We need a robot that runs on top of our storage grid, fetches bins out of the stacks below and carries them to the picking ports. Our warehouse customers want to store goods without aisles. Plan on 4,000 robots a year. A bin weighs up to 5 kg and holds up to 30 kg of goods. Stacks are 16 bins high, on a floor 5.4 m below the rail tops. It should drive at 2.8 m/s in both directions, pull away at 0.7 m/s² with a full bin, change direction within a second and hoist at 1.4 m/s.

The grid is fixed. Cells are 705 by 480 mm in pitch with openings of 655 by 455. Rails along the 480 pitch carry two 25 mm tracks side by side, one per row; the others are single, 25 mm wide. Bins are 649 by 449 outside and 330 high. Their rim is 23 wide and open at its corners, with four slots 15 wide and 40 long, centred 426 by 350 apart, the 15 and the 426 along the bin's short side. There is 600 mm of free height over the rails. The robot may cover two cells, all robots face the same way, and they must pass each other in neighbouring rows. Keep it under 165 kg empty.

It lives indoors, in the dry, and should work 16 hours between charges. The charger gives 24 V and 30 A through five sprung pins in a level row, 10 mm apart and 36 mm above the rails. If power fails, it must stop and hold by itself, bin included. Anyone beside it must be able to stop it by hand. A technician should be able to change the batteries on the grid without stripping the robot.

## Design

**What the grid and the bin ask**

- A 25 mm track on each side of an opening gives wheel gauges of 655 + 25 = 680 and 455 + 25 = 480 mm.
- A full bin weighs 35 kg. With a gripper of about 6 kg, the hoist holds 41 kg, or 400 N.
- Robot and bin come to 183 kg.
- The worst cases are a hard hoist stop with the bin out on its bands, and lifting the whole robot to change direction.

**1. The bin hangs beside the body**

A body around the bin would not tip. But the bin's side lies 324.5 mm from its middle, and a 20 mm tread on its track starts at 330. Those 5.5 mm cannot hold a wheel plate and a belt. So the body stands over one cell, and two arms hold the bin over the next, 480 mm ahead.

**2. Heavy batteries are the counterweight**

The bin hangs 295 mm ahead of the front X axle. Without its gripper, the robot weighs about 142 kg, with its centre an estimated 166 mm behind that axle. It holds back 231 N m.

Two 12 V, 105 Ah AGM batteries, 62 kg together, stand low in the body. A lithium pack of about 20 kg would remove 42 kg at 212 mm behind the axle, or 87 N m. The 144 N m left would not survive a hard hoist stop (decision 5), nor would the Y wheels save an off-centre load.

**3. One motor drives all four wheels of a direction**

With a full bin hanging still, the rear X wheels carry only (231 − 118) / 0.37 = 305 N together. Driving that pair alone risks wheelspin, and a motor in each wheel would mean eight motors and drivers. Instead, each direction has one 660 W motor, a cross shaft and a toothed belt on each side.

- Ratio: 60/20 × 45/22 = 6.14.
- Torque: 2.1 × 6.14 × 0.93 = 12 N m at the wheels. Pulling away needs 183 × 0.7 × 0.065 = 8.3 N m plus rolling drag.
- Speed: 480 rpm on 130 mm wheels is just over 3.2 m/s.
- At peak, each 12 mm carbon-cord wheel belt carries 5.9 N m at its drive pulley, against about 7, if both pull alike. But with a full bin the front Y wheels bear 75% of the weight, so their belt could get 0.75 × 2 × 5.9 = 8.9 N m. The Y driver's peak must be set lower, or the belts made wider.
- A wheel sees about 1,000 N. On its 17 mm stub axle, 22 mm from the shoulder, that gives 46 MPa.

**4. Eccentrics swap the wheel sets**

The X wheels are fixed to the side plates. The Y wheels, with their motor, ride on a carrier on two profile rails, so belt lengths never change. Two eccentrics of 12 mm throw move the carrier by 24 mm. They stand at dead centre at both ends, so the robot's weight cannot turn them there. A plain rack lift would need a brake even there.

Lifting 1,620 N at 12 mm takes 19.4 N m. The worm gearmotor gives 25, and half a turn takes 0.6 s.

Between the dead centres, a power failure could let the body settle up to 13 mm onto the X wheels. So a spring brake of 1 N m sits on the worm's free end, where the load asks at most 19.4 / 60 = 0.32 N m. A push rod beside the motor opens it through the front wall, so that a dead robot can still be shifted by hand. A raised bin hangs 7.5 mm before that wall and covers both the rod and the worm's end, so how to shift a robot that dies with one has yet to be worked out.

**5. Four steel bands lift, level and feed the gripper**

Even on a 50 mm core, a belt 1.5 mm thick would wind 5.5 m into a coil of about 114 mm. The hoist shaft has only 54 mm of radius under the lid. Stainless bands of 12 × 0.12 mm make a 96 mm coil, and also carry 24 V and signals, so there is no cable drum.

- The rear bands are 344 mm shorter than the front ones, equal to their shorter run. All coils therefore match and the gripper stays level.
- A full bin asks 400 × 0.048 = 19 N m, against 25 rated. At 330 rpm, even the smallest coil gives 1.58 m/s.
- Brake and driver are limited to 32 N m. On the smallest coil that is 700 N, or 207 N m of tipping against 231.
- Each arm is 4 mm sheet, 65 mm high, but only 53 at its bend relief. There a hard stop gives 350 × 231 / (4 × 53² / 6) = 43 MPa.

**6. Hooks that load cannot turn back**

Four pairs of hardened blades enter the slots 12.6 mm wide and spread by 5° a blade. A crank goes 3° past dead centre onto a stop, so the grip needs no current. Forged pins guide the gripper into the bin's corners. Sprung plungers feel the rim below and the arms above.

**7. Stopping and power**

The stop button on the lid and a switch under it feed a safety relay. The drives ramp down first. After 0.3 s the contactor opens and the spring brakes close. Two opposite reels feed the gripper through brushes, with acetal sleeves and sheaves as insulation. The travel and shift motors' power cables rise through slots in the deck, and the Y drive has flexing loops. An ideal diode keeps the charging contacts dead off the charger.

**Making 4,000 a year**

- Wheel plates and side plates: 6 mm 6061-T6, laser cut, with housing, axle and dowel holes machined afterwards.
- Floor, deck, walls and arms: folded 5052 sheet, laser cut, with bend reliefs at the corners.
- Top frame: one 6063 extrusion for all four mitred members.
- Wheel discs, hubs, axles, housings and reels: turned, with related seats cut in one chucking where possible.
- Tyres: polyurethane moulded through holes in the disc's rib.
- Blades: 16,000 of each kind justify a progressive die. Guide pins are forged, and the small gears sintered.
- Bought: motors with brakes, gearboxes, belts, pulleys, bearings, rail guides, batteries, sensors and switchgear.

**Assembly and service**

1. Dowel and bolt the left side, with its X wheel hubs, to the floor.
2. Lower in the finished carrier. Its left rail is the datum; the right one is tightened last.
3. Fit the X shaft and the shift shaft, then the right side and the belts.
4. Fit the deck with its electrics, then the walls.
5. Drop in the complete hoist, wind the bands, and add arms, panels, top frame, sheaves and wheels.
6. Build the gripper on the bench, clamp its bands and level it on its studs.
7. Raise the battery tray into place on a lift, which bears it while its six screws go in from below, connect its plug and lay in the lid.

To change the batteries, park over an open cell, lift the lid, pull the plug, let the lift bear the 312 × 456 mm tray, free it, which cannot yet be done from above, and lower it through the 455 × 655 mm opening.

**Check against the brief**

- Payload 35 kg: met by the torque and tipping sums with the load centred; the robot's centre of mass is still to be weighed. In a hard hoist stop, 231 / 700 = 0.33 m, so a load hanging more than 35 mm forward of the bin's middle could lift the rear wheels. So the controller lets it hoist only on the Y wheels, whose front pair stands 55 mm further forward: 142 × 9.81 × 0.221 / 700 = 0.44 m, or 200 mm past the bin's middle, at the cost of extra changes of direction. That is to be tested, and so are the carrier's guides and their screws, which then take a hard stop 460 mm ahead of the eccentrics: 700 × 0.46 = 322 N m.
- Bottom bin: met. On the Y wheels it asks 5.4 − 0.33 + 0.36 + 0.01 = 5.44 m of the 5.5 m available.
- Carried bin: met at rest. The lips stop 334 mm above the rails, so the bottom of a 330 mm bin hangs at least 4 mm clear. That is little, so the sag of tyres and arms on the move is to be tested.
- Travel and hoist speed: met, just over 3.2 and at least 1.58 m/s.
- Pulling away at 0.7 m/s²: met, 12 N m against 8.3, which leaves 3% of the weight for rolling drag.
- Change of direction: met, 0.6 s at full speed, which leaves 0.4 s for starting, stopping and the brake.
- Height: met, 545 mm on the X wheels and 558 on the Y wheels.
- Passing in the next row: met only while both run centred, 700 mm wide in a 705 pitch. Only 5 mm remains, so track sensing and wheel alignment matter: a tread can wander 2.5 mm either way on its track, and two robots can so use up the gap. The wheels have neither flanges nor steering, so the buyer must say whether the tracks have edges that guide them; if not, guide rollers have to be added.
- Two cells: met. The rear wheels stand on the shared rail, 10 mm past the cell line, below the top frame of the robot behind and 5.5 mm short of its bin, of which the same wander can take 5.
- Mass: met, 148 kg.
- Charger: met when standing on the X wheels, with five contacts at its pitch and height, three of them wired. Which pins carry the 30 A is still to be asked of the buyer, as the outer two are spare here.
- Indoors, in the dry: met, with sealed bearings and covered terminals.
- Sixteen hours: to be tested. The batteries hold 2.5 kWh, and mean draw is estimated at 100 W.
- Power failure: the brakes and dead centres hold, and partway through a change of direction the shift brake does. Stopping from 2.8 m/s takes about 4 m, to be tested.
- Hand stop: met, but from full speed the robot may roll on for about the same 4 m, to be tested. So each grid's robots are to come with an interlocked gate, which isn't in the model yet: it unlocks only once they have stopped, and they stand still while anyone is on the grid. Its safe link to the robots' relays, which now heed only the stop button and the lid switch, has yet to be worked out.
- Battery change: not met yet. Nothing else has to come off, but the screws face down, and 62 kg of batteries need a lift in the open cell. Nobody may work under them, so the tray must come free from above, once the lift bears it; how has to be worked out.

The trade-offs are a tipping reserve that depends on the hoist's torque limit, little spare strength in the wheel belts, and brushes that wear. Bending a band round its 56 mm sheave gives 410 MPa, with 120 MPa of pull on top in a hard stop if all four share it, or 240 if only two do, so band life needs a test, which must set when to change them before a bin can fall.

The model below does not have a tray that comes free from above. That, the gate's link to the robots, the wheels' guidance, the Y belts' peak load, the charger's pins, the tests of hoisting on the Y wheels and the bands' change interval hold up its release.

design.py (build123d, millimetres) builds the pieces and their assembly, and ends with product, the parts list, where each made piece names the folder of its shop programs. Its other words: bodies: what moves as one, the first standing still; joins: how the copies of a body hold; joints: a tree, each at 0 in the pose drawn; stops: copies that meet at the end of a range; loops: pins that close a linkage; couples: gears, screws, belts and cables; rolls: how it runs on the floor; springs: their two ends; cables: drawn only; order: each copy with the way it comes from, and how far; show: about six seconds of the product at work; along: threaded on before the wire is fixed; edge: stands at a table's edge; carries: the load of its use; yearly: how many are made in a year; spec: the ratings, loads, sizes and flows of such a product; drives: what moves each axis; tools: tool points with their payload; unit: two parts of one bought reducer or screw. Part 1 of 5:

FILE: design.py
"""Cantilever grid storage robot. X runs along the cantilever, Y across it, Z up from the rails; the origin lies under the middle of the body."""

from contextlib import contextmanager
from math import acos, asin, atan2, cos, degrees, hypot, pi, radians, sin, tan

from build123d import *


# ---- Grid and wheels
CELL = 480  # pitch along X: the gauge of the Y wheels, and the reach of the cantilever
X_GAUGE, X_BASE, Y_BASE = 680, 370, 490
WHEEL_D, WHEEL_W, DISC_D, DISH_D, DISH = 130, 20, 96, 78, 1.5
RIB_D, RIB_W, PEG_D, PEG_PCD, PEGS = 115, 10, 4.5, 105, 10  # the tread is moulded round this rib and through its holes
AXLE_Z = WHEEL_D / 2
WHEEL_PCD, WHEEL_SCREWS, EYE_D = 50, 5, 7
OVERHANG = 41  # from the outer face of a wheel's plate to the middle of its tread; hubs, pulleys and covers count from that face too
WHEEL_IN, WHEEL_OUT = OVERHANG - WHEEL_W / 2, OVERHANG + WHEEL_W / 2
PLATE, SKIN, PAN = 6, 2, 3  # chassis plates; covers; folded chassis parts
SIDE_Y, END_X = X_GAUGE / 2 - OVERHANG, CELL / 2 - OVERHANG
INNER_Y, INNER_X = SIDE_Y - PLATE, END_X - PLATE
STANDOFF = 25  # covers stand this far off their plates, over the belts
CLEAR = {3: 3.4, 4: 4.5, 5: 5.5, 6: 6.6, 8: 9}
PITCH = {3: 0.5, 4: 0.7, 5: 0.8, 6: 1, 8: 1.25}
CLINCH = {3: 4.2, 4: 5.4, 5: 6.4, 6: 8.7, 8: 10.5}  # holes for self-clinching nuts
GROMMET_HOLE, COUNTERSINK = 6, 11.2  # the countersink takes ISO 10642 M5
CLINCH_POST = {3: 4.2, 4: 7.1}  # holes for self-clinching standoffs
DOWEL, DOWEL_SLIP, DOWEL_PROUD = (5, 10), 5.02, 0.5  # pressed into a plate; the flange behind it is reamed to slip on
DIAMOND_D, DIAMOND_LAND, DIAMOND_FIT = 4.95, 1.2, 0.02  # the second pin of each pair has a diamond head, which only clocks the flange, and a tighter shank, so that it cannot turn

# ---- Wheel units: a hub with a flanged pulley, on two 6003 bearings on a stub axle
# Carbon-cord 5MGT belts, 12 wide, carry about 7 N m on 20 teeth with six in mesh. The wheel belts get 2.9 rated and 5.9 at the peak, the motor belts 2.1 and 4.2.
BELT_PITCH, BELT_W, BELT_BACK, BELT_IN = 5, 12, 1.9, 3.5
PITCH_LINE = 0.57  # the cords lie this far out from the tips of the teeth
TEETH = {"wheel": 45, "drive": 22, "big": 60, "motor": 20}
BELT_GROOVE, PULLEY_FLANGE = (3.2, 2), 1.2  # a 5MGT groove's mouth and depth
FLANGE_IN = 2.1  # the inner flanges keep a wheel belt off the brackets and screw heads on its plate
TIP_R = {name: round(count * BELT_PITCH / (2 * pi) - PITCH_LINE, 2) for name, count in TEETH.items()}
HUB_IN, HUB_SHOULDER, HUB_SEAT, HUB_OUT, HUB_D = 1.5, 17.5, 19, 39, 62
HUB_THREAD, TAIL_D, TAIL_FIT = 12, 50, 0.08  # the pulley is pressed on the hub's tail
HUB_OUTSIDE = [(HUB_D / 2 - 0.525, HUB_OUT), (HUB_D / 2 - 0.025, HUB_OUT - 0.5), (HUB_D / 2 - 0.025, HUB_SHOULDER)]
HUB_TAIL = [(TAIL_D / 2 - 0.8, HUB_IN), ((TAIL_D + TAIL_FIT) / 2, HUB_IN + 1), ((TAIL_D + TAIL_FIT) / 2, HUB_SHOULDER)]
HUB_BORE = [(18, HUB_OUT), (17.495, HUB_OUT - 0.5), (17.495, HUB_SEAT), (15.5, HUB_SEAT), (15.5, HUB_IN)]
AXLE_HOLE, AXLE_END, AXLE_FOOT = 16, HUB_OUT - 0.2, 0.5 - PLATE
AXLE_OUTSIDE = [(8, AXLE_END), (8.503, AXLE_END - 0.5), (8.503, HUB_SEAT), (11, HUB_SEAT), (11, HUB_SEAT - 2), (14, HUB_SEAT - 2), (14, 0)]
AXLE_SPIGOT = [(7.48, AXLE_FOOT), (7.98, AXLE_FOOT + 0.5), (7.98, 0)]
AXLE_THREADS = {6: 12, 8: 16}  # depth at the wheel's end and at the plate's end
DISC_FRONT = [(DISC_D / 2, WHEEL_OUT), (DISC_D / 2, OVERHANG + RIB_W / 2), (RIB_D / 2, OVERHANG + RIB_W / 2)]
DISC_DISH = [(DISH_D / 2 + DISH, WHEEL_OUT), (DISH_D / 2, WHEEL_OUT - DISH), (EYE_D / 2, WHEEL_OUT - DISH)]
DISC_BACK = [(DISC_D / 2, WHEEL_IN), (DISC_D / 2, OVERHANG - RIB_W / 2), (RIB_D / 2, OVERHANG - RIB_W / 2)]
DISC_SEAT = [(HUB_D / 2 + 0.5, WHEEL_IN), (HUB_D / 2, WHEEL_IN + 0.5), (HUB_D / 2, HUB_OUT), (13, HUB_OUT), (13, HUB_OUT + 6.5), (EYE_D / 2, HUB_OUT + 6.5)]

# ---- Cross shafts: bright bar with turned ends, each on two 6002 bearings
HOUSING_HOLE, HOUSING_D, HOUSING_PCD, HOUSING_SEAT = 38, 62, 50, 9
HOUSING_OUTSIDE = [(HOUSING_HOLE / 2 - 0.53, 0), (HOUSING_HOLE / 2 - 0.03, -0.5), (HOUSING_HOLE / 2 - 0.03, -PLATE), (HOUSING_D / 2, -PLATE), (HOUSING_D / 2, -2 * PLATE)]
HOUSING_BORE = [(16.4, 0), (15.995, -0.4), (15.995, -HOUSING_SEAT), (14, -HOUSING_SEAT), (14, -2 * PLATE)]
JOURNAL_D, JOURNAL_FIT, TRAVEL_SHAFT_D, HEAVY_SHAFT_D, SHAFT_THREAD = 15, 0.012, 18, 20, 12
PULLEY_W, PULLEY_HUB, BIG_PULLEY_W = 18, 8, 25
PULLEY_BORE, HEAVY_BORE = JOURNAL_D + 0.03, HEAVY_SHAFT_D + 0.02
X_SHAFT, X_MOTOR, X_MOTOR_Y = (-152, 320), (-55, 320), 244  # (x, z); face of the motor
Y_SHAFT, Y_MOTOR = (0, 277), (225, 277)  # (y, z)
X_IDLER, Y_IDLER, IDLER_D = (70, 148), (-68, 228), 45
IDLER_SLOT, IDLER_LEAN = 20, {"X": 60, "Y": 135}  # the slots lie across the belts
MOTOR_W, MOTOR_HOLES, MOTOR_PILOT, MOTOR_LENGTH, MOTOR_SHAFT = 86, 69.6, 73, 125, 41  # NEMA 34 face
MOTOR_PULLEY, BELT_TAKE_UP = 15, 4
TRAVEL_BRAKE, HOIST_BRAKE, ENCODER = (71, 19), (80, 40), (58, 15)  # diameter, length
X_BIG_Y = X_MOTOR_Y + MOTOR_SHAFT
X_SHAFT_HALF, HEAVY_SHAFT_HALF = SIDE_Y + PULLEY_W - 0.2, SIDE_Y - 0.2
SHOULDER_Y, SHOULDER_X = SIDE_Y - HOUSING_SEAT, END_X - HOUSING_SEAT
Y_SHAFT_ENDS = (-(END_X + PULLEY_W - 0.2), END_X + PULLEY_W + BIG_PULLEY_W)
COUPLING_Y, COUPLING_D, COUPLING_W = 100, 34, 50  # the long shafts are in two lengths, as the lathe takes 500 at most
SHAFT_GAP = 6  # with the coupling off, the X motor belt is changed through this gap
KEYS = {"Pulley key": (5, 14), "Short key": (6, 14), "Long key": (6, 40)}  # DIN 6885 A: width, length
KEY_DEPTH, KEY_FIT = {5: 3, 6: 3.5}, 0.03  # seats in the shafts are P9

# ---- Track shift: two eccentrics lift and lower the carrier of the Y wheels, dead centre at both ends
THROW, SHIFT_SHAFT, LINK_PIN_Z = 12, (20, 317), 215
LINK_LENGTH = hypot(THROW, SHIFT_SHAFT[1] - LINK_PIN_Z)
CARRIER_STROKE = [round(SHIFT_SHAFT[1] + s * THROW - LINK_LENGTH - LINK_PIN_Z, 2) for s in (-1, 1)]
LINK_T, LINK_Y, ECCENTRIC_D, COLLAR_D, COLLAR_W, JOURNAL_W = 6, 280, 50, 54, 9, 7  # each link hangs on a sealed 6810 ball bearing
ECCENTRIC_OUTSIDE = [(ECCENTRIC_D / 2 - 0.5, JOURNAL_W), (ECCENTRIC_D / 2 + 0.008, JOURNAL_W - 0.5), (ECCENTRIC_D / 2 + 0.008, 0), (COLLAR_D / 2, 0), (COLLAR_D / 2, -COLLAR_W)]
ECCENTRIC_Y, SET_SCREW_SUNK = LINK_Y - (JOURNAL_W - LINK_T) / 2, 11
LINK_EYE, SMALL_BUSH_D, LINK_PIN_D = 64.99, 12, 10
WORM_Y, WORM_DROP, SHIFT_RATIO = -225, 40, 60
SHIFT_BRAKE, SHIFT_RELEASE = (56, 32), 36  # diameter, length; its release rod runs this far beside the worm
WORM_FEET = [(SHIFT_SHAFT[0] + dx, WORM_Y) for dx in (-35, 35)]
GUIDE_X, GUIDE_H, RAIL_W, RAIL_LENGTH, BLOCK_SPAN, BLOCK_HOLES = -60, 16, 15, 210, 120, 25  # MGN15H
BEAM_T, BEAM_Z, BEAM_H, BEAM_LEG, BEAM_EAR = 4, 165, 180, 34, 110
BEAM_Y = INNER_Y - GUIDE_H
RAIL_SCREWS = [BEAM_Z + 40 * k for k in range(-2, 3)]
BEAM_SCREWS = [(BEAM_Y - 23, BEAM_Z + dz) for dz in (-45, 0, 45)]
# The left guide is the datum: its rail lies against two dowels, and its beam is dowelled to both wheel plates. The right one floats in its holes and is tightened last.
RAIL_DOWELS = [(GUIDE_X - (RAIL_W + DOWEL[0]) / 2, BEAM_Z + dz) for dz in (-60, 60)]
BEAM_DOWELS = [(BEAM_SCREWS[0][0], BEAM_Z + dz) for dz in (-22, 22)]
SHIFT_SENSORS = [(110, BEAM_Z + BEAM_H / 2 + 8), (80, BEAM_Z - BEAM_H / 2 - 8)]
CARRIER_LOW = 32

# ---- Chassis
FLOOR_Z, FLOOR_X, FLOOR_RIM, FLOOR_END = 20, 183, 32, 215
FLOOR_SCREWS, FLOOR_DOWELS = [(x, 38) for x in (-148, 0, 148)], [(x, 38) for x in (-75, 75)]
BATTERY, BATTERY_X, BATTERY_Y = (305, 170, 220), -27, 85.2
# The batteries stand in a tray that is screwed under a bay in the floor, and is lowered through an open cell to change them
PACK_X, PACK_Y, PACK_RIM = (-FLOOR_X, BATTERY_X + BATTERY[0] / 2 + 0.5 + PAN), 228, 192
BAY_X, BAY_Y, PACK_Z = PACK_X[1] + 3, 198, FLOOR_Z - PAN
PACK_SCREWS = [(x, s * (BAY_Y + PACK_Y) / 2) for x in (-155, -27, 100) for s in (-1, 1)]
BATTERY_TOP = FLOOR_Z + BATTERY[2]
STRAP_X, STRAP_Y, STRAP_W, STRAP_T, STRAP_ROD = BATTERY_X, 180, 30, 5, 245
STOP_ANGLE, STOP_LENGTH, STOP_HOLES = 25, 110, [(14, -40), (14, 40)]
STOPS = [Location((55, s * (BATTERY_Y + BATTERY[1] / 2 + 0.3)), 90 * s) for s in (-1, 1)]
STOP_SCREWS = [tuple((stop * Pos(*p)).position)[:2] for stop in STOPS for p in STOP_HOLES]
SIDE_TOP = 470
DECK_Z, DECK_X, DECK_RIM, DECK_LIP = 400, (-116, 236), 33, 26  # the lips along its front and rear carry the hoist
DECK_SCREWS, DECK_DOWELS = ([(x, DECK_Z - 20) for x in xs] for xs in ((-70, 55, 180), (-30, 140)))
FRONT_X, FRONT_Z, FRONT_RIM, FRONT_EARS, ACCESS_D = 248, (172, 434), 38, (185, 355), 50
FRONT_SCREWS = [(222, z) for z in (200, 340)]
POST, POST_Z, POST_GAP, POST_THREAD, POST_EDGE = (20, 15), (18, 434), 12, 9, 1.5
POST_Y = SIDE_Y + STANDOFF + SKIN
POST_SCREWS, SPACER_Z = [(FRONT_X - POST[0] / 2, z) for z in (160, 420)], (WHEEL_D + THROW + 6, POST_Z[1])  # above the Y wheel a bar closes the gap behind each post
REAR_X, REAR_Z, REAR_RIM, REAR_EAR = -(END_X + STANDOFF + SKIN), (20, 432), 30, 110
REAR_SCREWS = [(REAR_X + 18, z) for z in (240, 400)]
REAR_STEP, REAR_STEP_Z = 1.5, (53, 61)  # between the wheels the rear panel's foot steps in
WINDOW_W, WINDOW_Z, RECESS, TRAY_T = 204, (335, 408), 12, 1.5
TRAY_X = REAR_X + SKIN + RECESS - TRAY_T
TRAY_SCREWS = [(s * 80, 420) for s in (-1, 1)]
ROCKER_Z, ROCKERS, ROCKER_CUT = 366, (88, 18, 0, -18), (12.8, 19.2)
LAMPS, LAMP_D = [(38, 366), (-37, 371), (-37, 361), (-88, 374)], 5
PANEL_BOARD, PANEL_BOARD_AT, PANEL_BOARD_GAP = (166, 78), (-17, 391), 20
PANEL_BOARD_POSTS = [(-94, 422), (60, 422), (-17, 422)]
PLUG_Z, PLUG_D, PLUG_HOLE = 84, 38, 32
CHARGER, CHARGER_Z, CHARGER_WALL, CHARGER_WEB = (80, 24, 20), 36, 3, (8, 11)
CONTACTS, CONTACT_D, CONTACT_NECK, CHARGER_BOSS = [10 * k for k in range(-2, 3)], 4, (5, 8.5), 30
# Each contact is a stud with a knurled neck: a long nut clamps it in the web, and a thin nut holds its lead's ring terminal
CHARGER_X, CONTACT_NUT, LUG_T, LUG_LENGTH, LUG_AXIS = REAR_X + REAR_STEP, 12, 1, 17, 1.2
LUG_SEAT = CHARGER_WEB[0] - 0.8 - CONTACT_NUT
# Two legs of the block reach through the panel and over the Y belt, and pass the charger's push to the rear wheel plate
LEG, LEG_Y, LEG_GAP, LEG_ROOM = (14, 2.6), 28, 0.7, 0.3
LEG_LENGTH, LEG_RISE = -END_X - LEG_GAP - CHARGER_X, CHARGER[1] / 2 - CHARGER_WALL + LEG[1] / 2
CLIP_Y, CLIP_Z, CLIP_PITCH = 100, (180, 275), 6  # the charging leads are clipped to the panel below and above the Y belt
CONTACT_HEAD = [(2.5, 17), (3.5, 16), (3.5, CHARGER_WEB[1])]
CONTACT_SHANK = [(CONTACT_D / 2 - 0.5, LUG_SEAT - 3.7), (CONTACT_D / 2, LUG_SEAT - 3.2), *((r, CONTACT_NECK[1]) for r in (CONTACT_D / 2, CONTACT_NECK[0] / 2 + 0.03)), (CONTACT_NECK[0] / 2 + 0.03, CHARGER_WEB[1])]
PANEL_FRONT, PANEL_Z, WRAP_Y, ARCH_D = 227.5, (45, 426), 289, HUB_D + 4
# A side panel slides up under two pins behind the top frame, and is screwed behind the wheels
PANEL_SCREWS, PANEL_PINS = [(-135, AXLE_Z), (135, AXLE_Z)], [(-160, 416), (200, 416)]
CREASE_X, CREASE_Z, CREASE = 148, 57, 17  # between the wheels a side panel's foot is creased in, behind the belt guard
SKIRT_X, SKIRT_TOP, SKIRT_IN, SKIRT_R = (-138, 102), 49, 262, 8
SKIRT_SCREWS = [(x, 274) for x in (-70, 70)]
APRON_Y, APRON_Z, APRON_FOOT = 286, (14, 192), 160
APRON_SCREWS = [(-195, AXLE_Z), (195, AXLE_Z), (-40, 180), (40, 180)]
SENSOR, SENSOR_BACK, SENSOR_SCREWS, SENSOR_Z = (24, 18, 12), 65, (-6, 6), 38  # track sensors stand SENSOR_BACK inside a wheel's axle
SENSOR_REACH, SENSOR_LEAD, SENSOR_SHEET = {"X": 36, "Y": 21.5}, 19, 2.5  # their brackets pass between plate and belt

# ---- Top frame and lid
TOP_X, TOP_Y, TOP_Z = (-238, 712), 340, (405, 508)
MEMBER, BEVEL, BOX_H, WALL, LEDGE, LIP = 37, 9, 36, 3, 12, 6
GROOVES, GROOVE_PITCH, GROOVE_W, GROOVE_DEPTH = 7, 7.5, 3.5, 1
LEDGE_Z, FRAME_SCREW_Z, FRAME_THREAD = TOP_Z[1] - SKIN - WALL, 487, 5
FRAME_MID, FRAME_LENGTH = sum(TOP_X) / 2, TOP_X[1] - TOP_X[0]
OPEN_X, OPEN_Y = (TOP_X[0] + MEMBER, TOP_X[1] - MEMBER), TOP_Y - MEMBER
CLEAT, CLEAT_H, CLEAT_HOLE = 44, 22, 30
FRAME_SCREWS = [FRAME_MID + s * d for d in (200, OPEN_X[1] - FRAME_MID - CLEAT_HOLE) for s in (-1, 1)]
LID_GAP, CHANNEL_X, CHANNEL_DEPTH, CHANNEL_Y = 0.5, (-182, -155), 18, 288
STOP_BUTTON, STOP_HOLE = (135, -226), 22.3
ANTENNA_Y, CAP_Y, CAP_HOLE, RIM_FITTINGS = -165, 170, 12, 23
ARM_T, ARM_LOW, ARM_FOOT, ARM_FOOT_X = OPEN_Y - SIDE_Y, 438, 22, 255
ARM_BOLTS = [(x, 455) for x in (-150, -20, 160, 225)]
ARM_EYE, ARM_HEAD_HOLE = 27, 11  # each arm shuts a hoist bearing's outer ring in, and clears the end washer and the housing's screw heads

# ---- Hoist: one shaft, two double reels, four bands over four sheaves
HOIST_SHAFT, HOIST_RATIO, HOIST_DEPTH = (95, 452), 10, 5500
BAND_W, BAND_T, BAND_X, BAND_Y = 12, 0.12, 172, {-1: 264, 1: 248}  # the rear and the front pair
BAND_LENGTH = {1: 7400, -1: 7400 - 2 * BAND_X}  # shorter by their shorter run, the rear bands wind coils as large as the front ones, so the gripper stays level
REEL_Y, REEL_D, CORE_D, COIL_D, REEL_W, NECK_W, NECK_D, SLEEVE_D, SLEEVE_PCD = 256, 100, 90.5, 96, 35, 22, 40, 30, 50
BAND_TURNS, BAND_EYE, ANCHOR, ANCHOR_THREAD = 20, 3, (CORE_D / 2 - 1.5, 0), 3  # each band ends in an eye round a screw in the core, which draws out inward under the lid
ANCHOR_HEAD, FLANGE_D, SLEEVE_SCREWS = 6.8, 68, 6
TRACKS = [(BAND_Y[s] - REEL_Y - BAND_W / 2 - 0.5, BAND_Y[s] - REEL_Y + BAND_W / 2 + 0.5) for s in (1, -1)]
REEL_THREAD, FLANGE_T, SLEEVE_BORE = 12, 6, HEAVY_SHAFT_D + 0.04
SLEEVE_FOOT, REEL_PIN = -REEL_W / 2 - NECK_W - 12, (4, 28)  # the sleeve is keyed to its shaft, and pinned behind the reel's neck
REEL_PIN_Z = SLEEVE_FOOT + 6
REEL_OUTSIDE = [(NECK_D / 2 - 0.48, -REEL_W / 2 - NECK_W), (NECK_D / 2 + 0.04, -REEL_W / 2 - NECK_W + 0.5), (NECK_D / 2 + 0.04, -REEL_W / 2), (REEL_D / 2, -REEL_W / 2), (REEL_D / 2, REEL_W / 2)]
SLEEVE_OUTSIDE = [(SLEEVE_D / 2 - 0.53, SLEEVE_FOOT), (SLEEVE_D / 2 - 0.03, SLEEVE_FOOT + 0.5), (SLEEVE_D / 2 - 0.03, REEL_W / 2), (FLANGE_D / 2, REEL_W / 2), (FLANGE_D / 2, REEL_W / 2 + FLANGE_T)]
RING_D, RING_W, RING_EDGE = 48, 18, 0.4
RING_Y = REEL_Y - REEL_W / 2 - RING_W / 2
SHEAVE_D, SHEAVE_RIM, SHEAVE_Z, SHEAVE_WEB = 56, 61, 464, 4
SHEAVE_SEAT = SHEAVE_WEB / 2 + 8  # a 6001 bearing on each side of the web
SHEAVE_X = [CELL + s * BAND_X - SHEAVE_D / 2 for s in (-1, 1)]
SHEAVE_BORE = {s: [(14.5, s * REEL_W / 2), (13.95, s * (REEL_W / 2 - 0.5)), (13.95, s * SHEAVE_WEB / 2), (11.5, s * SHEAVE_WEB / 2)] for s in (-1, 1)}
STUB_HOLE, STUB_FACE = 12, SIDE_Y - REEL_Y
STUB_OUTSIDE = [(5.5, 0.2 - SHEAVE_SEAT), (6.003, 0.7 - SHEAVE_SEAT), (6.003, SHEAVE_SEAT), (8.25, SHEAVE_SEAT), (8.25, SHEAVE_SEAT + 2), (11, SHEAVE_SEAT + 2), (11, STUB_FACE)]
STUB_SPIGOT = [(5.48, STUB_FACE + ARM_T - 0.5), (5.98, STUB_FACE + ARM_T - 1), (5.98, STUB_FACE)]
STUB_THREAD = 12
GEARBOX_FEET = [(HOIST_SHAFT[0] + dx, dy) for dx in (-38, 38) for dy in (-54, 54)]
BRUSH_SCREWS = (-24, 24)
KEEPER_D, KEEPER_LENGTH, KEEPER_GAP = 8, 60, 0.5  # a plastic tube across the flanges of each reel and sheave keeps a slack band in its track
REEL_KEEPER = (HOIST_SHAFT[0] - (REEL_D + KEEPER_D) / 2 - KEEPER_GAP, HOIST_SHAFT[1])
SHEAVE_KEEPERS = [(x + (SHEAVE_RIM + KEEPER_D) / 2 + KEEPER_GAP, SHEAVE_Z) for x in SHEAVE_X]

# ---- Gripper, about its own middle
# The rim of a 649 x 449 bin lies from 201.5 to 224.5 along X, and from 301.5 to 324.5 along Y.
GRIP_X, GRIP_Y, GRIP_Z, GRIP_COVER = 224, 319, (377, 416), 1.5
GRIP_NOTCH = (206, 302)  # the corners are left open for the guide pins
GRIP_POST = 37
GRIP_POSTS = [(x, y) for x in (-140, 140) for y in (-250, 0, 250)]
PIN_D, PIN_X, PIN_Y, PIN_TIP, PIN_POINT, PIN_HEAD, PIN_BEND, PIN_FLAT = 14, 216, 317, 298, 22, 44, 9, 1.5  # in the corners of a 649 x 449 bin
PIN_SCREWS, PIN_THREAD, PIN_SEAT = (22, 35), 7, PIN_BEND - 1.5
PIN_Z = GRIP_Z[1] + PIN_D / 2 - PIN_FLAT
BRACE, BRACE_Y, BRACE_SCREWS = (440, 25, 8), 287, (-130, -30, 30, 130)  # a bar under the frame ties the seats of each two guide pins
# Raised, the gripper is centred by two pins that hang from the arms and enter bushes in those bars
DOCK_D, DOCK_PLAY, DOCK_BUSH_D, DOCK_THREAD, DOCK_Z, DOCK_W = 12, 0.5, 14, 10, ARM_LOW + 2 * ARM_T, 40
DOCK_OUTSIDE = [(2, TOP_Z[0] - DOCK_Z), ((DOCK_D - DOCK_PLAY) / 2, TOP_Z[0] - DOCK_Z + 6), ((DOCK_D - DOCK_PLAY) / 2, 0)]
DOCK_BOLTS = [(CELL + dx, DOCK_Z + 15) for dx in (-13, 13)]
PLUNGER, PLUNGER_LOW, PLUNGER_HOLE = (190, 308), 359, 12.5
# Shut, a pair of hooks is 12.6 wide and enters a slot of 15 in the rim; spread, each lip lies 3.5 to 4 under its edge
HOOK_X, HOOK_Y, HOOK_TIP, HOOK_LEAN, HOOK_SWING = 206, 175, 334, 2.5, 5
BLADE_T, BLADE_W, BLADE_TIP_W, BLADE_LIP, BLADE_SCREWS = 1.5, 36, 24, 6, (-10, 10)
JOGGLE_AT, BLADE_TAPER, LIP_RISE = 8, 26, 9  # the lips slope up: their undersides lead into the slot
# A spring between the tails of each pair presses the blades shut with 6 N, and takes up the play of gears and pins
BLADE_TAIL, SPRING_AT, SPRING_D, SPRING_WIRE, SPRING_COILS, SPRING_FREE = 14, 10, 6.5, 0.6, 8, 29
ROD_D, ROD_FLAT, ROD_Z, GEAR_W, GEAR_MODULE, GEAR_TEETH, GEAR_PLAY = 8, 3, 398, 6, 0.7, 20, 0.04
GEAR_HUB, CROSS_PIN = (12, 6), (2.5, 12)  # gears and lever are pinned to their rods, so their flats have no play
ROD_PLAY, BLADE_SEAT = 0.04, BLADE_W + 0.4
ROD_GAP = GEAR_MODULE * GEAR_TEETH
SPRING_LENGTH = round(ROD_GAP + 2 * ROD_FLAT + 2 * (SPRING_AT - SPRING_D / 2) * sin(radians(HOOK_LEAN)), 2)
BRACKET_T, BRACKET_W, BRACKET_Y, BRACKET_FOOT, BUSH_D = 4, 28, HOOK_Y + BLADE_W / 2 + 1, 24, 9
ROD_SHOULDER = BRACKET_Y + 6
ROD_HALF, CROSS_PIN_AT = ROD_SHOULDER + GEAR_HUB[1] + GEAR_W - 0.2, GEAR_HUB[1] / 2
BRACKET_SCREWS = [(s * 7.5, 17) for s in (-1, 1)]
LEVER, LEVER_BOSS, CRANK, CRANK_T, BAR_T, GRIP_MOTOR_X, GRIP_MOTOR_DEPTH = 13, 16, 9, 4, 2, 125, 22
GRIP_MOTOR_Y = 4 + CRANK_T - GEAR_W - ROD_SHOULDER  # its face
GRIP_MOTOR_SCREWS = [(GRIP_MOTOR_X + dx, GRIP_MOTOR_Y + GRIP_MOTOR_DEPTH / 2) for dx in (-24, 9)]
INSULATOR, INSULATOR_SCREWS, CLAMP, CLAMP_SCREWS = (12, 54, 12), (-21.5, 21.5), (30, 12, 2), (-9, 9)
INSULATOR_EAR, CLAMP_ROOM = 5, 0.5  # the insulator's ears reach round the clamp, so that its studs stand in the band's plane and are only pulled
JAW_T = 4
INSULATOR_Z, LEVEL_STUD = GRIP_Z[1] + 5, 28  # each insulator stands between nuts on two studs, which level the gripper by 3 mm either way
GRIP_BOARD, BOARD_T, BOARD_POST = (96, 64), 1.6, 8
# The crank stands in line with its bar when the hooks are spread, so the load cannot turn the motor; a little past that its heel meets the frame
LEVER_SHUT = (HOOK_X + ROD_GAP / 2 - GRIP_MOTOR_X, -LEVER)
LEVER_SPREAD = (LEVER_SHUT[0] + LEVER * sin(radians(HOOK_SWING)), -LEVER * cos(radians(HOOK_SWING)))
BAR_LENGTH = hypot(*LEVER_SPREAD) - CRANK
CRANK_SHUT = degrees(atan2(*LEVER_SHUT[::-1]) - acos((CRANK**2 + hypot(*LEVER_SHUT) ** 2 - BAR_LENGTH**2) / (2 * CRANK * hypot(*LEVER_SHUT))))
PAST_CENTRE, HEEL, HEEL_R = 3, 16, 3.5
CRANK_SWING = round(degrees(atan2(*LEVER_SPREAD[::-1])) - CRANK_SHUT + PAST_CENTRE, 1)
HEEL_ANGLE = degrees(asin((GRIP_Z[1] - SKIN - ROD_Z - HEEL_R) / HEEL)) - CRANK_SHUT - CRANK_SWING

# ---- Electrics on the deck
DRIVERS, DRIVER_SCREWS = [(169, y) for y in (182, 104, -104, -182)], (-50, 50)
CONTACTOR_AT, FUSE_AT, DIODE_AT, BUSBAR_AT, EAR_SCREWS = (-55, 90), (-55, 160), (-55, 200), (15, 130), (-34, 34)
RELAY_AT, INLET_AT, INLET_SCREWS, INLET_POLE = (-66, -228), (-45, 260), (-12, 12), 9  # safety relay; the socket of the battery plug
LID_SWITCH, LID_SWITCH_SCREWS = (-85, 455), (-14, 14)
CONTROLLER, CONTROLLER_AT = (130, 110), (-22, -135)
DECK_SLOTS, DECK_SLOT, SENSOR_SLOT, SMALL_SLOT = [(80, -142), (80, 142)], (152, 48), (-5, -262), (64, 20)
SOCKET_H, PANEL_SOCKET, RADIO_AT = 7, (-55, 400), (-6, 35)
CONTROLLER_SOCKETS = {
    "brake": (-57, 38), "supply": (-57, 24), "coil": (-57, 11), "track 1": (-57, -1), "main switch": (-57, -13), "charge": (-57, -24), "track 4": (-57, -36),
    "panel": (-34, -47), "shift brake": (-18, -47), "shift 2": (-3, -47), "shift 1": (12, -47), "track 2": (27, -47), "stop": (44, -47),
    "bus": (57, -28), "track 3": (57, -7), "bands": (57, 30), "antenna": (0, 42), "x brake": (-34, 47), "y brake": (30, 47),
}
GRIPPER_SOCKETS = {"motor 1": (-14, -26), "motor 2": (-14, 26), "band 1": (18, 26), "band 2": (18, -26), **{f"plunger {k}": p for k, p in enumerate([(42, 13), (42, -13), (-42, 13), (-42, -13)], 1)}}
MOUNT_T, MOUNT_FOOT, MOUNT_W = 4, 40, 100
MOUNT_SCREWS = [(X_MOTOR[0] + dx, X_MOTOR_Y - 22) for dx in (-28, 28)]


# ======== Sketching aids


def across(y):
    """The plane at y, seen from -y: its coordinates are x and z."""
    return Plane.XZ.offset(-y)


def along(x):
    """The plane at x, seen from +x: its coordinates are y and z."""
    return Plane.YZ.offset(x)


def level(z):
    return Plane.XY.offset(z)


def outline(points):
    """A face through corners (x, y) or (x, y, radius)."""
    with BuildSketch() as sketch:
        Polygon(*[p[:2] for p in points], align=None)
        for p in points:
            if len(p) > 2:
                fillet(sketch.vertices().sort_by_distance((*p[:2], 0))[0], p[2])
    return sketch.sketch


def panel(x0, x1, y0, y1, r=0):
    return outline([(*p, r) if r else p for p in ((x0, y0), (x1, y0), (x1, y1), (x0, y1))])


def disc(d, at=(0, 0)):
    with BuildSketch() as sketch, Locations(at):
        Circle(d / 2)
    return sketch.sketch


def oblong(length, width, at=(0, 0), angle=0):
    with BuildSketch() as sketch, Locations(at):
        SlotOverall(length, width, rotation=angle)
    return sketch.sketch


def folded(points, t, r=None):
    """The section of a folded sheet that lies to the left of the line through points, with inner radius r."""
    r, p = r or t, [Vector(*q) for q in points]
    left = [Vector(-(d := (b - a).normalized()).Y, d.X) for a, b in zip(p, p[1:])]
    near, far = [points[0]], [tuple(p[0] + left[0] * t)[:2]]
    for q, a, b in zip(p[1:], left, left[1:]):
        inward = a.cross(b).Z > 0
        near.append((q.X, q.Y, r + t if inward else r))
        far.append((*tuple(q + (a + b) * (t / (1 + a.dot(b))))[:2], r if inward else r + t))
    return outline([*near, points[-1], tuple(p[-1] + left[-1] * t)[:2], *far[::-1]])


def section(*runs):
    """Half the section of a round piece, through points (radius, z)."""
    points = [p for run in runs for p in run]
    return Plane.XZ * outline([p for p, q in zip(points, points[1:] + points[:1]) if p != q])


def polar(r, angle):
    return r * cos(radians(angle)), r * sin(radians(angle))


def ring(pcd, count, start=0):
    return [polar(pcd / 2, start + 360 * k / count) for k in range(count)]


def corners(w, h, at=(0, 0)):
    return [(at[0] + s * w / 2, at[1] + t * h / 2) for s in (-1, 1) for t in (-1, 1)]


def board_holes(size, at=(0, 0)):
    return corners(size[0] - 10, size[1] - 10, at)


def toothed(module, teeth, tip, shift=0.0, play=0.0, start=0.0):
    """An involute wheel of 20 degrees; a tooth points along the angle start."""
    pitch, alpha = module * teeth / 2, radians(20)
    root, base = pitch - (1.25 - shift) * module, pitch * cos(alpha)
    involute = lambda r: tan(a := acos(min(base / r, 1))) - a
    half = lambda r: degrees((module * (pi / 2 + 2 * shift * tan(alpha)) - play) / (2 * pitch) + involute(pitch) - involute(r))
    flank = (root, (root + tip) / 2, tip)
    with BuildSketch() as sketch:
        with BuildLine():
            for k in range(teeth):
                mid, step = start + 360 * k / teeth, 360 / teeth
                ThreePointArc(*[polar(r, mid - half(r)) for r in flank])
                ThreePointArc(*[polar(tip, mid + s * half(tip)) for s in (-1, 0, 1)])
                ThreePointArc(*[polar(r, mid + half(r)) for r in flank[::-1]])
                Line(polar(root, mid + half(root)), polar(root, mid + step - half(root)))
        make_face()
    return sketch.sketch


def flatted(d, flat):
    """A round with one flat, which faces +x."""
    with BuildSketch() as sketch:
        Circle(d / 2)
        with Locations((flat + d / 2, 0)):
            Rectangle(d, d, mode=Mode.SUBTRACT)
    return sketch.sketch


def eyes(length, r0, r1):
    """A lever from an eye at the origin to an eye at x = length."""
    lean = acos((r0 - r1) / length)
    a, b = (r0 * cos(lean), r0 * sin(lean)), (length + r1 * cos(lean), r1 * sin(lean))
    with BuildSketch() as sketch:
        with BuildLine():
            ThreePointArc(a, (-r0, 0), (a[0], -a[1]))
            Line((a[0], -a[1]), (b[0], -b[1]))
            ThreePointArc((b[0], -b[1]), (length + r1, 0), b)
            Line(b, a)
        make_face()
    return sketch.sketch


# ======== Features, added to or cut from the part that is being built


def holes(plane, points, d, depth=None):
    """Holes from the plane inward; through everything if no depth is given."""
    with Locations(plane), Locations(*points):
        Cylinder(d / 2, depth, align=(Align.CENTER, Align.CENTER, Align.MAX), mode=Mode.SUBTRACT) if depth else Hole(d / 2)


def tapped(plane, points, m, depth):
    """Blind threads, drilled three pitches deeper."""
    holes(plane, points, m, depth)
    holes(plane, points, m - PITCH[m], depth + 3 * PITCH[m])


def slots(plane, points, width, travel, angle=0):
    with BuildSketch(plane) as sketch:
        with Locations(*points):
            SlotCenterToCenter(travel, width, rotation=angle)
    extrude(sketch.sketch, amount=2 * PLATE, both=True, mode=Mode.SUBTRACT)


def window(plane, sketch, reach=2 * PLATE):
    extrude(plane * sketch, amount=reach, both=True, mode=Mode.SUBTRACT)


def keyed_bore(d, key, at=(0, 0)):
    """A bore along Z with its keyway toward -x, to DIN 6885."""
    holes(Plane.XY, [at], d)
    window(Plane.XY, panel(at[0] - keyway_reach(d, key), at[0], -key / 2, key / 2), 200)


def keyway_reach(d, key):
    return d / 2 + key - KEY_DEPTH[key] + 0.3


def rod(d, z0, z1, at=(0, 0), mode=Mode.ADD):
    with Locations((*at, (z0 + z1) / 2)):
        Cylinder(d / 2, abs(z1 - z0), mode=mode)


def block(x0, x1, y0, y1, z0, z1, r=0, mode=Mode.ADD):
    extrude(level(z0) * panel(x0, x1, y0, y1, r), amount=z1 - z0, mode=mode)


def hexagon(flats, z0, z1, mode=Mode.ADD):
    extrude(level(z0) * outline(ring(flats / cos(pi / 6), 6)), amount=z1 - z0, mode=mode)


def flipped(z):
    """The plane at z, seen from below."""
    return Plane((0, 0, z), x_dir=(1, 0, 0), z_dir=(0, 0, -1))


def beside(at, offsets):
    return [(at[0] + dx, at[1]) for dx in offsets]


HOUSING_SCREWS = (-HOUSING_PCD / 2, HOUSING_PCD / 2)


# ======== Wheels


def make_wheel_disc():
    with BuildPart() as part:
        revolve(section(DISC_FRONT, DISC_BACK[::-1], DISC_SEAT, DISC_DISH[::-1]), Axis.Z)
        with Locations(level(WHEEL_OUT - DISH)), PolarLocations(WHEEL_PCD / 2, WHEEL_SCREWS):
            CounterSinkHole(CLEAR[5] / 2, COUNTERSINK / 2, counter_sink_angle=90)
        holes(level(OVERHANG), ring(PEG_PCD, PEGS), PEG_D)
    return part.part


def make_tyre():
    crown = [(WHEEL_D / 2, WHEEL_IN, 4), (WHEEL_D / 2, WHEEL_OUT, 4)]
    with BuildPart() as part:
        revolve(section(crown, DISC_FRONT, DISC_BACK[::-1]), Axis.Z)
        with Locations(level(OVERHANG)), PolarLocations(PEG_PCD / 2, PEGS):
            Cylinder(PEG_D / 2, RIB_W)
    return part.part


def make_wheel_hub():
    with BuildPart() as part:
        revolve(section(HUB_OUTSIDE, HUB_TAIL[::-1], HUB_BORE[::-1]), Axis.Z)
        tapped(level(HUB_OUT), ring(WHEEL_PCD, WHEEL_SCREWS), 5, HUB_THREAD)
    return part.part


def make_wheel_axle():
    with BuildPart() as part:
        revolve(section([(0, AXLE_END)], AXLE_OUTSIDE, AXLE_SPIGOT[::-1], [(0, AXLE_FOOT)]), Axis.Z)
        tapped(level(AXLE_END), [(0, 0)], 6, AXLE_THREADS[6])
        tapped(flipped(AXLE_FOOT), [(0, 0)], 8, AXLE_THREADS[8])
    return part.part


# ======== Shafts and bearing housings


def make_bearing_housing():
    with BuildPart() as part:
        revolve(section(HOUSING_OUTSIDE, HOUSING_BORE[::-1]), Axis.Z)
        holes(Plane.XY, beside((0, 0), HOUSING_SCREWS), 5)
    return part.part


# For each shaft: the bar, its two ends as (tip, shoulder, tapped), and its keys by name and place along it.
COUPLED = {s: (COUPLING_Y + s * SHAFT_GAP / 2, COUPLING_Y + s * COUPLING_W / 2, False) for s in (-1, 1)}
COUPLING_KEYS = {s: ("Pulley key", COUPLING_Y + s * (COUPLING_W + SHAFT_GAP) / 4) for s in (-1, 1)}
HEAVY_ENDS = {s: (s * HEAVY_SHAFT_HALF, s * SHOULDER_Y, True) for s in (-1, 1)}
SHAFTS = {
    "X shaft": (TRAVEL_SHAFT_D, [(-X_SHAFT_HALF, -SHOULDER_Y, True), COUPLED[-1]], [("Pulley key", -SIDE_Y - 9), COUPLING_KEYS[-1]]),
    "X input shaft": (TRAVEL_SHAFT_D, [COUPLED[1], (X_SHAFT_HALF, X_BIG_Y - BIG_PULLEY_W, True)], [COUPLING_KEYS[1], ("Pulley key", X_BIG_Y - 9), ("Pulley key", SIDE_Y + 9)]),
    "Y shaft": (TRAVEL_SHAFT_D, [(Y_SHAFT_ENDS[0], -SHOULDER_X, True), (Y_SHAFT_ENDS[1], SHOULDER_X, False)], [("Pulley key", z) for z in (-END_X - 9, END_X + 9, END_X + PULLEY_W + 9)]),
    "Shift shaft": (HEAVY_SHAFT_D, [HEAVY_ENDS[-1], COUPLED[-1]], [("Short key", 1 - ECCENTRIC_Y), ("Long key", WORM_Y), COUPLING_KEYS[-1]]),
    "Shift end shaft": (HEAVY_SHAFT_D, [COUPLED[1], HEAVY_ENDS[1]], [COUPLING_KEYS[1], ("Short key", ECCENTRIC_Y - 1)]),
    "Hoist shaft": (HEAVY_SHAFT_D, [(0.1, None, False), HEAVY_ENDS[1]], [("Long key", 25), ("Long key", REEL_Y - 8)]),  # two of them meet in the gearbox
}


def journal(d, tip, shoulder, out):
    """The end of a bar, from its tip inward; without a shoulder it is only chamfered."""
    r = d / 2 if shoulder is None else (JOURNAL_D + JOURNAL_FIT) / 2
    return [(r - 0.5, tip), (r, tip - 0.5 * out), *([] if shoulder is None else [(r, shoulder), (d / 2, shoulder)])]


def key_floor(key):
    """Where the floor of a key's seat lies, toward -x."""
    width = KEYS[key][0]
    return KEY_DEPTH[width] - (JOURNAL_D if key == "Pulley key" else HEAVY_SHAFT_D) / 2


def shaft(name):
    d, (low, high), keys = SHAFTS[name]
    with BuildPart() as part:
        revolve(section([(0, low[0])], journal(d, *low[:2], -1), journal(d, *high[:2], 1)[::-1], [(0, high[0])]), Axis.Z)
        for face, (tip, _, threaded) in ((flipped, low), (level, high)):
            if threaded:
                tapped(face(tip), [(0, 0)], 6, SHAFT_THREAD)
        for key, z in keys:
            width, length = KEYS[key]
            extrude(along(key_floor(key)) * oblong(length, width - KEY_FIT, (0, z), 90), amount=-d, mode=Mode.SUBTRACT)
    return part.part


def make_x_shaft():
    return shaft("X shaft")


def make_x_input_shaft():
    return shaft("X input shaft")


def make_y_shaft():
    return shaft("Y shaft")


def make_shift_shaft():
    return shaft("Shift shaft")


def make_shift_end_shaft():
    return shaft("Shift end shaft")


def make_hoist_shaft():
    with BuildPart() as part:
        add(shaft("Hoist shaft"))
        holes(across(0), [(0, REEL_Y + REEL_PIN_Z)], REEL_PIN[0])
    return part.part


# ======== Chassis

X_SENSORS = {s: -s * (X_BASE / 2 - SENSOR_BACK) for s in (-1, 1)}
SIDE_THREADS = PANEL_SCREWS + PANEL_PINS + [REEL_KEEPER] + beside(LID_SWITCH, LID_SWITCH_SCREWS) + [(x + dx, SENSOR_Z) for x in X_SENSORS.values() for dx in SENSOR_SCREWS]
X_AXLES, Y_AXLES = ([(s * base / 2, AXLE_Z) for s in (-1, 1)] for base in (X_BASE, Y_BASE))


def make_side_plate():
    rear, front, x, z = REAR_X + SKIN + 0.5, FRONT_X - PAN, *HOIST_SHAFT
    hump, over_wheel = HOUSING_D / 2 + 4, SPACER_Z[0]
    with BuildPart() as part:
        extrude(across(PLATE / 2) * outline([(rear, FLOOR_Z, 6), (225, FLOOR_Z, 6), (225, over_wheel, 6), (front, over_wheel, 3), (front, SIDE_TOP, 6), (rear, SIDE_TOP, 6)]), amount=PLATE)
        window(across(0), panel(x - HOUSING_HOLE / 2, x + HOUSING_HOLE / 2, z, z + hump))  # the hoist drops in from above
        window(across(0), panel(-170, -95, 125, 255, 15))
        window(across(0), panel(120, 190, 215, 345, 15))
        window(across(0), panel(-25, 45, 75, 150, 15))
        holes(across(0), X_AXLES, AXLE_HOLE)
        holes(across(0), [X_SHAFT, SHIFT_SHAFT, HOIST_SHAFT], HOUSING_HOLE)
        holes(across(0), [p for at in (X_SHAFT, SHIFT_SHAFT, HOIST_SHAFT) for p in beside(at, HOUSING_SCREWS)], CLEAR[5])
        holes(across(0), FLOOR_SCREWS + DECK_SCREWS + FRONT_SCREWS + REAR_SCREWS + POST_SCREWS, CLEAR[5])
        holes(across(0), [(GUIDE_X, z) for z in RAIL_SCREWS], CLEAR[4])
        holes(across(0), ARM_BOLTS, CLEAR[6])
        holes(across(0), SIDE_THREADS, 4)
        holes(across(0), SHIFT_SENSORS, 8.4)
        holes(across(0), FLOOR_DOWELS + DECK_DOWELS + RAIL_DOWELS, DOWEL[0])
        slots(across(0), [X_IDLER], CLEAR[8], IDLER_SLOT, IDLER_LEAN["X"])
        slots(across(0), [(SHIFT_SHAFT[0], LINK_PIN_Z)], 18, 2 * THROW + 2, 90)  # the link pin's head runs here
    return part.part


def make_floor():
    top = FLOOR_Z + FLOOR_RIM
    with BuildPart() as part:
        block(20 - FLOOR_X, FLOOR_X - 12, -INNER_Y + 12, INNER_Y - 12, FLOOR_Z, FLOOR_Z + PAN)
        extrude(along(0) * folded([(-INNER_Y, top), (-INNER_Y, FLOOR_Z), (INNER_Y, FLOOR_Z), (INNER_Y, top)], PAN), amount=FLOOR_X - 20, both=True)
        extrude(across(0) * folded([(0, FLOOR_Z), (FLOOR_X, FLOOR_Z), (FLOOR_X, top)], PAN), amount=FLOOR_END, both=True)
        window(level(FLOOR_Z), panel(-2 * FLOOR_X, BAY_X, -BAY_Y, BAY_Y, 6))
        holes(across(0), FLOOR_SCREWS, CLINCH[5])
        holes(across(0), FLOOR_DOWELS, DOWEL_SLIP)
        holes(Plane.XY, [(s * x, s * y) for x, y in SKIRT_SCREWS for s in (-1, 1)], CLINCH[5])
        holes(Plane.XY, PACK_SCREWS, CLINCH[6])
    return part.part

def make_battery_tray():
    (x0, x1), top = PACK_X, PACK_Z + FLOOR_RIM
    with BuildPart() as part:
        block(x0 + 4 * PAN, x1 - 4 * PAN, -PACK_Y, PACK_Y, PACK_Z, FLOOR_Z, 6)
        extrude(across(0) * folded([(x0, top), (x0, PACK_Z), (x1, PACK_Z), (x1, top)], PAN), amount=PACK_RIM, both=True)
        holes(Plane.XY, PACK_SCREWS, CLEAR[6])
        holes(Plane.XY, STOP_SCREWS, CLINCH[5])
        holes(Plane.XY, [(STRAP_X, s * STRAP_Y) for s in (-1, 1)], CLINCH[6])
    return part.part


ANGLE = [(0, 0), (STOP_ANGLE, 0), (STOP_ANGLE, PAN), (PAN, PAN), (PAN, STOP_ANGLE), (0, STOP_ANGLE)]


def make_battery_stop():
    with BuildPart() as part:
        extrude(across(0) * outline(ANGLE), amount=STOP_LENGTH / 2, both=True)
        holes(Plane.XY, STOP_HOLES, CLEAR[5])
    return part.part


def make_battery_strap():
    with BuildPart() as part:
        block(-STRAP_W / 2, STRAP_W / 2, -STRAP_Y - 12, STRAP_Y + 12, 0, STRAP_T, 5)
        holes(Plane.XY, [(0, -STRAP_Y), (0, STRAP_Y)], CLEAR[6])
    return part.part


DECK_NUTS = {
    4: [p for at in DRIVERS for p in beside(at, DRIVER_SCREWS)]
    + [p for at in (CONTACTOR_AT, FUSE_AT, DIODE_AT, RELAY_AT) for p in beside(at, EAR_SCREWS)]
    + beside(INLET_AT, INLET_SCREWS)
    + [(BUSBAR_AT[0], BUSBAR_AT[1] + dy) for dy in EAR_SCREWS]
    + [p for s in (-1, 1) for p in beside((HOIST_SHAFT[0], s * RING_Y), BRUSH_SCREWS)],
    6: GEARBOX_FEET,
}


def make_deck():
    (x0, x1), low, relief = DECK_X, DECK_Z - DECK_RIM, 3 * PAN
    with BuildPart() as part:
        extrude(along(x0 + relief) * folded([(INNER_Y, low), (INNER_Y, DECK_Z), (-INNER_Y, DECK_Z), (-INNER_Y, low)], PAN), amount=x1 - x0 - 2 * relief)
        extrude(across(0) * folded([(x1 - PAN, DECK_Z + DECK_LIP), (x1 - PAN, DECK_Z), (x0, DECK_Z), (x0, DECK_Z - DECK_LIP)], PAN), amount=INNER_Y - relief, both=True)
        holes(across(0), DECK_SCREWS, CLINCH[5])
        holes(across(0), DECK_DOWELS, DOWEL_SLIP)
        for m, points in DECK_NUTS.items():
            holes(Plane.XY, points, CLINCH[m])
        holes(Plane.XY, board_holes(CONTROLLER, CONTROLLER_AT), CLINCH_POST[3])
        holes(Plane.XY, WORM_FEET, CLEAR[6])
        slots(level(DECK_Z), MOUNT_SCREWS, CLEAR[6], 2 * BELT_TAKE_UP)
        for at in DECK_SLOTS:  # cable ways
            window(level(DECK_Z), oblong(*DECK_SLOT, at, 90))
        window(level(DECK_Z), oblong(*SMALL_SLOT, SENSOR_SLOT))
    return part.part


def make_motor_mount():
    """Hangs under the deck; its origin lies on the face of the X motor."""
    top = DECK_Z - PAN - X_MOTOR[1]
    with BuildPart() as part:
        extrude(along(0) * folded([(MOUNT_T, -MOTOR_W / 2 - 2), (MOUNT_T, top), (MOUNT_T - MOUNT_FOOT, top)], MOUNT_T), amount=MOUNT_W / 2, both=True)
        holes(across(0), [(0, 0)], MOTOR_PILOT + 0.5)
        holes(across(0), corners(MOTOR_HOLES, MOTOR_HOLES), CLEAR[5])
        holes(level(top), [(x - X_MOTOR[0], y - X_MOTOR_Y) for x, y in MOUNT_SCREWS], CLINCH[6], MOUNT_T)
    return part.part


def upright_ears(x, rim, half, z0, z1, t):
    """Adds the two flanges by which a wall at x is screwed between the side plates; rim is negative if they point to -x."""
    line = [(x + rim, -half), (x, -half), (x, half), (x + rim, half)]
    extrude(level(z0) * folded(line if rim < 0 else line[::-1], t), amount=z1 - z0)


def make_front_wall():
    (z0, z1), (e0, e1), neck = FRONT_Z, FRONT_EARS, INNER_Y - 2 * PAN - 2
    with BuildPart() as part:
        extrude(along(FRONT_X) * panel(-INNER_Y, INNER_Y, z0, z1, 2), amount=-PAN)
        for s in (-1, 1):
            window(along(FRONT_X), panel(s * neck, s * (INNER_Y + 1), e0 - PAN, e1 + PAN))  # bend reliefs
        upright_ears(FRONT_X, -FRONT_RIM, INNER_Y, e0, e1, PAN)
        holes(along(FRONT_X), [Y_MOTOR, (WORM_Y, SHIFT_SHAFT[1] - WORM_DROP)], ACCESS_D)
        holes(along(FRONT_X), [(WORM_Y + SHIFT_RELEASE, SHIFT_SHAFT[1] - WORM_DROP)], CLEAR[5])  # the shift brake's release rod
        holes(across(0), FRONT_SCREWS, CLINCH[5])
    return part.part


def make_corner_post():
    with BuildPart() as part:
        block(-POST[0] / 2, POST[0] / 2, 0, POST[1], -(POST_Z[1] - POST_Z[0]) / 2, (POST_Z[1] - POST_Z[0]) / 2, POST_EDGE)
        tapped(across(0), [(0, z - sum(POST_Z) / 2) for _, z in POST_SCREWS], 5, POST_THREAD)
    return part.part


def make_post_spacer():
    half = (SPACER_Z[1] - SPACER_Z[0]) / 2
    with BuildPart() as part:
        block(-POST[0] / 2, POST[0] / 2, 0, POST_GAP, -half, half, POST_EDGE)
        holes(across(0), [(0, z - sum(SPACER_Z) / 2) for _, z in POST_SCREWS], CLEAR[5])
    return part.part


def make_rear_panel():
    (z0, z1), (low, high), inside = REAR_Z, REAR_STEP_Z, REAR_X + SKIN
    with BuildPart() as part:
        extrude(along(REAR_X) * panel(-INNER_Y, INNER_Y, z0, REAR_EAR - SKIN), amount=SKIN)
        extrude(along(REAR_X) * panel(6 - INNER_Y, INNER_Y - 6, z0, z1), amount=SKIN)
        upright_ears(REAR_X, REAR_RIM, INNER_Y, REAR_EAR, z1, SKIN)
        window(along(REAR_X), panel(-Y_BASE / 2, Y_BASE / 2, 0, AXLE_Z))
        extrude(across(0) * folded([(inside + REAR_STEP, z0), (inside + REAR_STEP, low), (inside, high), (inside, REAR_EAR)], SKIN), amount=Y_BASE / 2, both=True)
        window(along(REAR_X), panel(-WINDOW_W / 2, WINDOW_W / 2, *WINDOW_Z, 2))
        for y, z in Y_AXLES:
            window(along(REAR_X), oblong(2 * ARCH_D, ARCH_D, (y, z + THROW - ARCH_D / 2), 90))
        holes(along(REAR_X), [(0, PLUG_Z)], PLUG_HOLE)
        holes(along(REAR_X), TRAY_SCREWS, CLEAR[4])
        holes(along(REAR_X), beside((0, CHARGER_Z), (-CHARGER_BOSS, CHARGER_BOSS)), CLEAR[3])
        slots(along(REAR_X), [(0, CHARGER_Z)], 12, CONTACTS[-1] - CONTACTS[0])
        slots(along(REAR_X), beside((0, CHARGER_Z + LEG_RISE), (-LEG_Y, LEG_Y)), LEG[1] + 2 * LEG_ROOM, LEG[0] - LEG[1])
        holes(across(0), REAR_SCREWS, CLINCH[5])
    return part.part


def make_switch_tray():
    half, low, top, rim = WINDOW_W / 2 + 2 * TRAY_T, WINDOW_Z[0] - 2 * TRAY_T, REAR_Z[1], TRAY_T - RECESS
    back = TRAY_X + TRAY_T
    with BuildPart() as part:
        upright_ears(back, rim - TRAY_T, half, low + 3 * TRAY_T, top, TRAY_T)
        extrude(across(0) * folded([(TRAY_X + rim, low), (back, low), (back, top)], TRAY_T), amount=half - 3 * TRAY_T, both=True)
        for y in ROCKERS:
            window(along(TRAY_X), panel(y - ROCKER_CUT[0] / 2, y + ROCKER_CUT[0] / 2, ROCKER_Z - ROCKER_CUT[1] / 2, ROCKER_Z + ROCKER_CUT[1] / 2))
        holes(along(TRAY_X), LAMPS, LAMP_D)
        holes(along(TRAY_X), TRAY_SCREWS, CLINCH_POST[4])
        holes(along(TRAY_X), PANEL_BOARD_POSTS, CLINCH_POST[3])
    return part.part


def make_charging_block():
    (length, height, depth), (z0, z1), wall = CHARGER, CHARGER_WEB, CHARGER_WALL
    with BuildPart() as part:
        extrude(panel(-length / 2, length / 2, -height / 2, height / 2, 4), amount=depth, taper=1)
        extrude(level(depth) * panel(wall + 1 - length / 2, length / 2 - wall - 1, wall + 1 - height / 2, height / 2 - wall - 1, 3), amount=z1 - depth, taper=1, mode=Mode.SUBTRACT)
        extrude(panel(wall - length / 2, length / 2 - wall, wall - height / 2, height / 2 - wall, 1.5), amount=z0, taper=1, mode=Mode.SUBTRACT)
        with Locations(*beside((0, 0), (-CHARGER_BOSS, CHARGER_BOSS))):
            Cone(3, 3.2, z0, align=(Align.CENTER, Align.CENTER, Align.MIN))
        for z in CHARGER_WEB:
            fillet(part.edges().filter_by_position(Axis.Z, z - 0.1, z + 0.1), 0.8)
        for y in (-LEG_Y, LEG_Y):
            extrude(flipped(0) * oblong(*LEG, (y, LEG_RISE)), amount=LEG_LENGTH, taper=0.5)
        holes(flipped(0), beside((0, 0), (-CHARGER_BOSS, CHARGER_BOSS)), 2.3, z0 + 0.8)
        holes(Plane.XY, beside((0, 0), CONTACTS), CONTACT_NECK[0])
    return part.part


def make_charging_contact():
    with BuildPart() as part:
        revolve(section([(0, CONTACT_HEAD[0][1])], CONTACT_HEAD, CONTACT_SHANK[::-1], [(0, CONTACT_SHANK[0][1])]), Axis.Z)
    return part.part


def make_left_panel():
    rear, inside = REAR_X - SKIN, POST_Y - SKIN
    foot = (inside - (CREASE_Z - PANEL_Z[0]) * tan(radians(CREASE)), PANEL_Z[0])
    with BuildPart() as part:
        extrude(level(PANEL_Z[0]) * folded([(PANEL_FRONT, POST_Y), (rear, POST_Y), (rear, WRAP_Y)], SKIN), amount=PANEL_Z[1] - PANEL_Z[0])
        window(across(POST_Y), panel(-X_BASE / 2, X_BASE / 2, 0, CREASE_Z + SKIN))
        extrude(along(0) * folded([(inside, AXLE_Z), (inside, CREASE_Z), foot], SKIN), amount=CREASE_X, both=True)
        holes(across(inside), X_AXLES, ARCH_D)
        holes(across(POST_Y), PANEL_SCREWS, CLEAR[4])
        slots(across(POST_Y), [(x, z + 10) for x, z in PANEL_PINS], 5.6, 22, 90)
    return part.part


def make_right_panel():
    with BuildPart() as part:
        add(mirror(make_left_panel(), Plane.XZ, mode=Mode.PRIVATE))
    return part.part


def make_belt_guard():
    face, low = POST_Y, FLOOR_Z - SKIN
    with BuildPart() as part:
        extrude(along(-SKIRT_X[1]) * folded([(SKIRT_IN, low), (face, low), (face, SKIRT_TOP)], SKIN, SKIRT_R), amount=SKIRT_X[1] - SKIRT_X[0])
        holes(Plane.XY, SKIRT_SCREWS, CLEAR[5])
    return part.part


def sensor_bracket(reach):
    """Its origin lies on the plate's outer face, level with the sensor's top; +y points outward."""
    with BuildPart() as part:
        extrude(along(0) * folded([(0, SENSOR_Z - FLOOR_Z + 10), (0, 0), (reach, 0)], SENSOR_SHEET), amount=SENSOR[0] / 2, both=True)
        slots(across(0), beside((0, SENSOR_Z - FLOOR_Z + 1), SENSOR_SCREWS), CLEAR[4], 3, 90)
        holes(Plane.XY, beside((0, reach - SENSOR[1] / 2 + 2), (-7, 7)), 3)
        window(Plane.XY, oblong(2 * (reach - SENSOR_LEAD) + 4, 4, (0, reach), 90))  # the lead is laid in from the edge
    return part.part


def make_x_sensor_bracket():
    return sensor_bracket(SENSOR_REACH["X"])


def make_y_sensor_bracket():
    return sensor_bracket(SENSOR_REACH["Y"])


# ======== Carrier of the Y wheels, and track shift

Y_SENSORS = {s: s * (Y_BASE / 2 - SENSOR_BACK) for s in (-1, 1)}
WHEEL_PLATE_THREADS = {
    1: APRON_SCREWS + [(Y_SENSORS[1] + dy, SENSOR_Z) for dy in SENSOR_SCREWS],
    -1: [(Y_SENSORS[-1] + dy, SENSOR_Z) for dy in SENSOR_SCREWS],
}
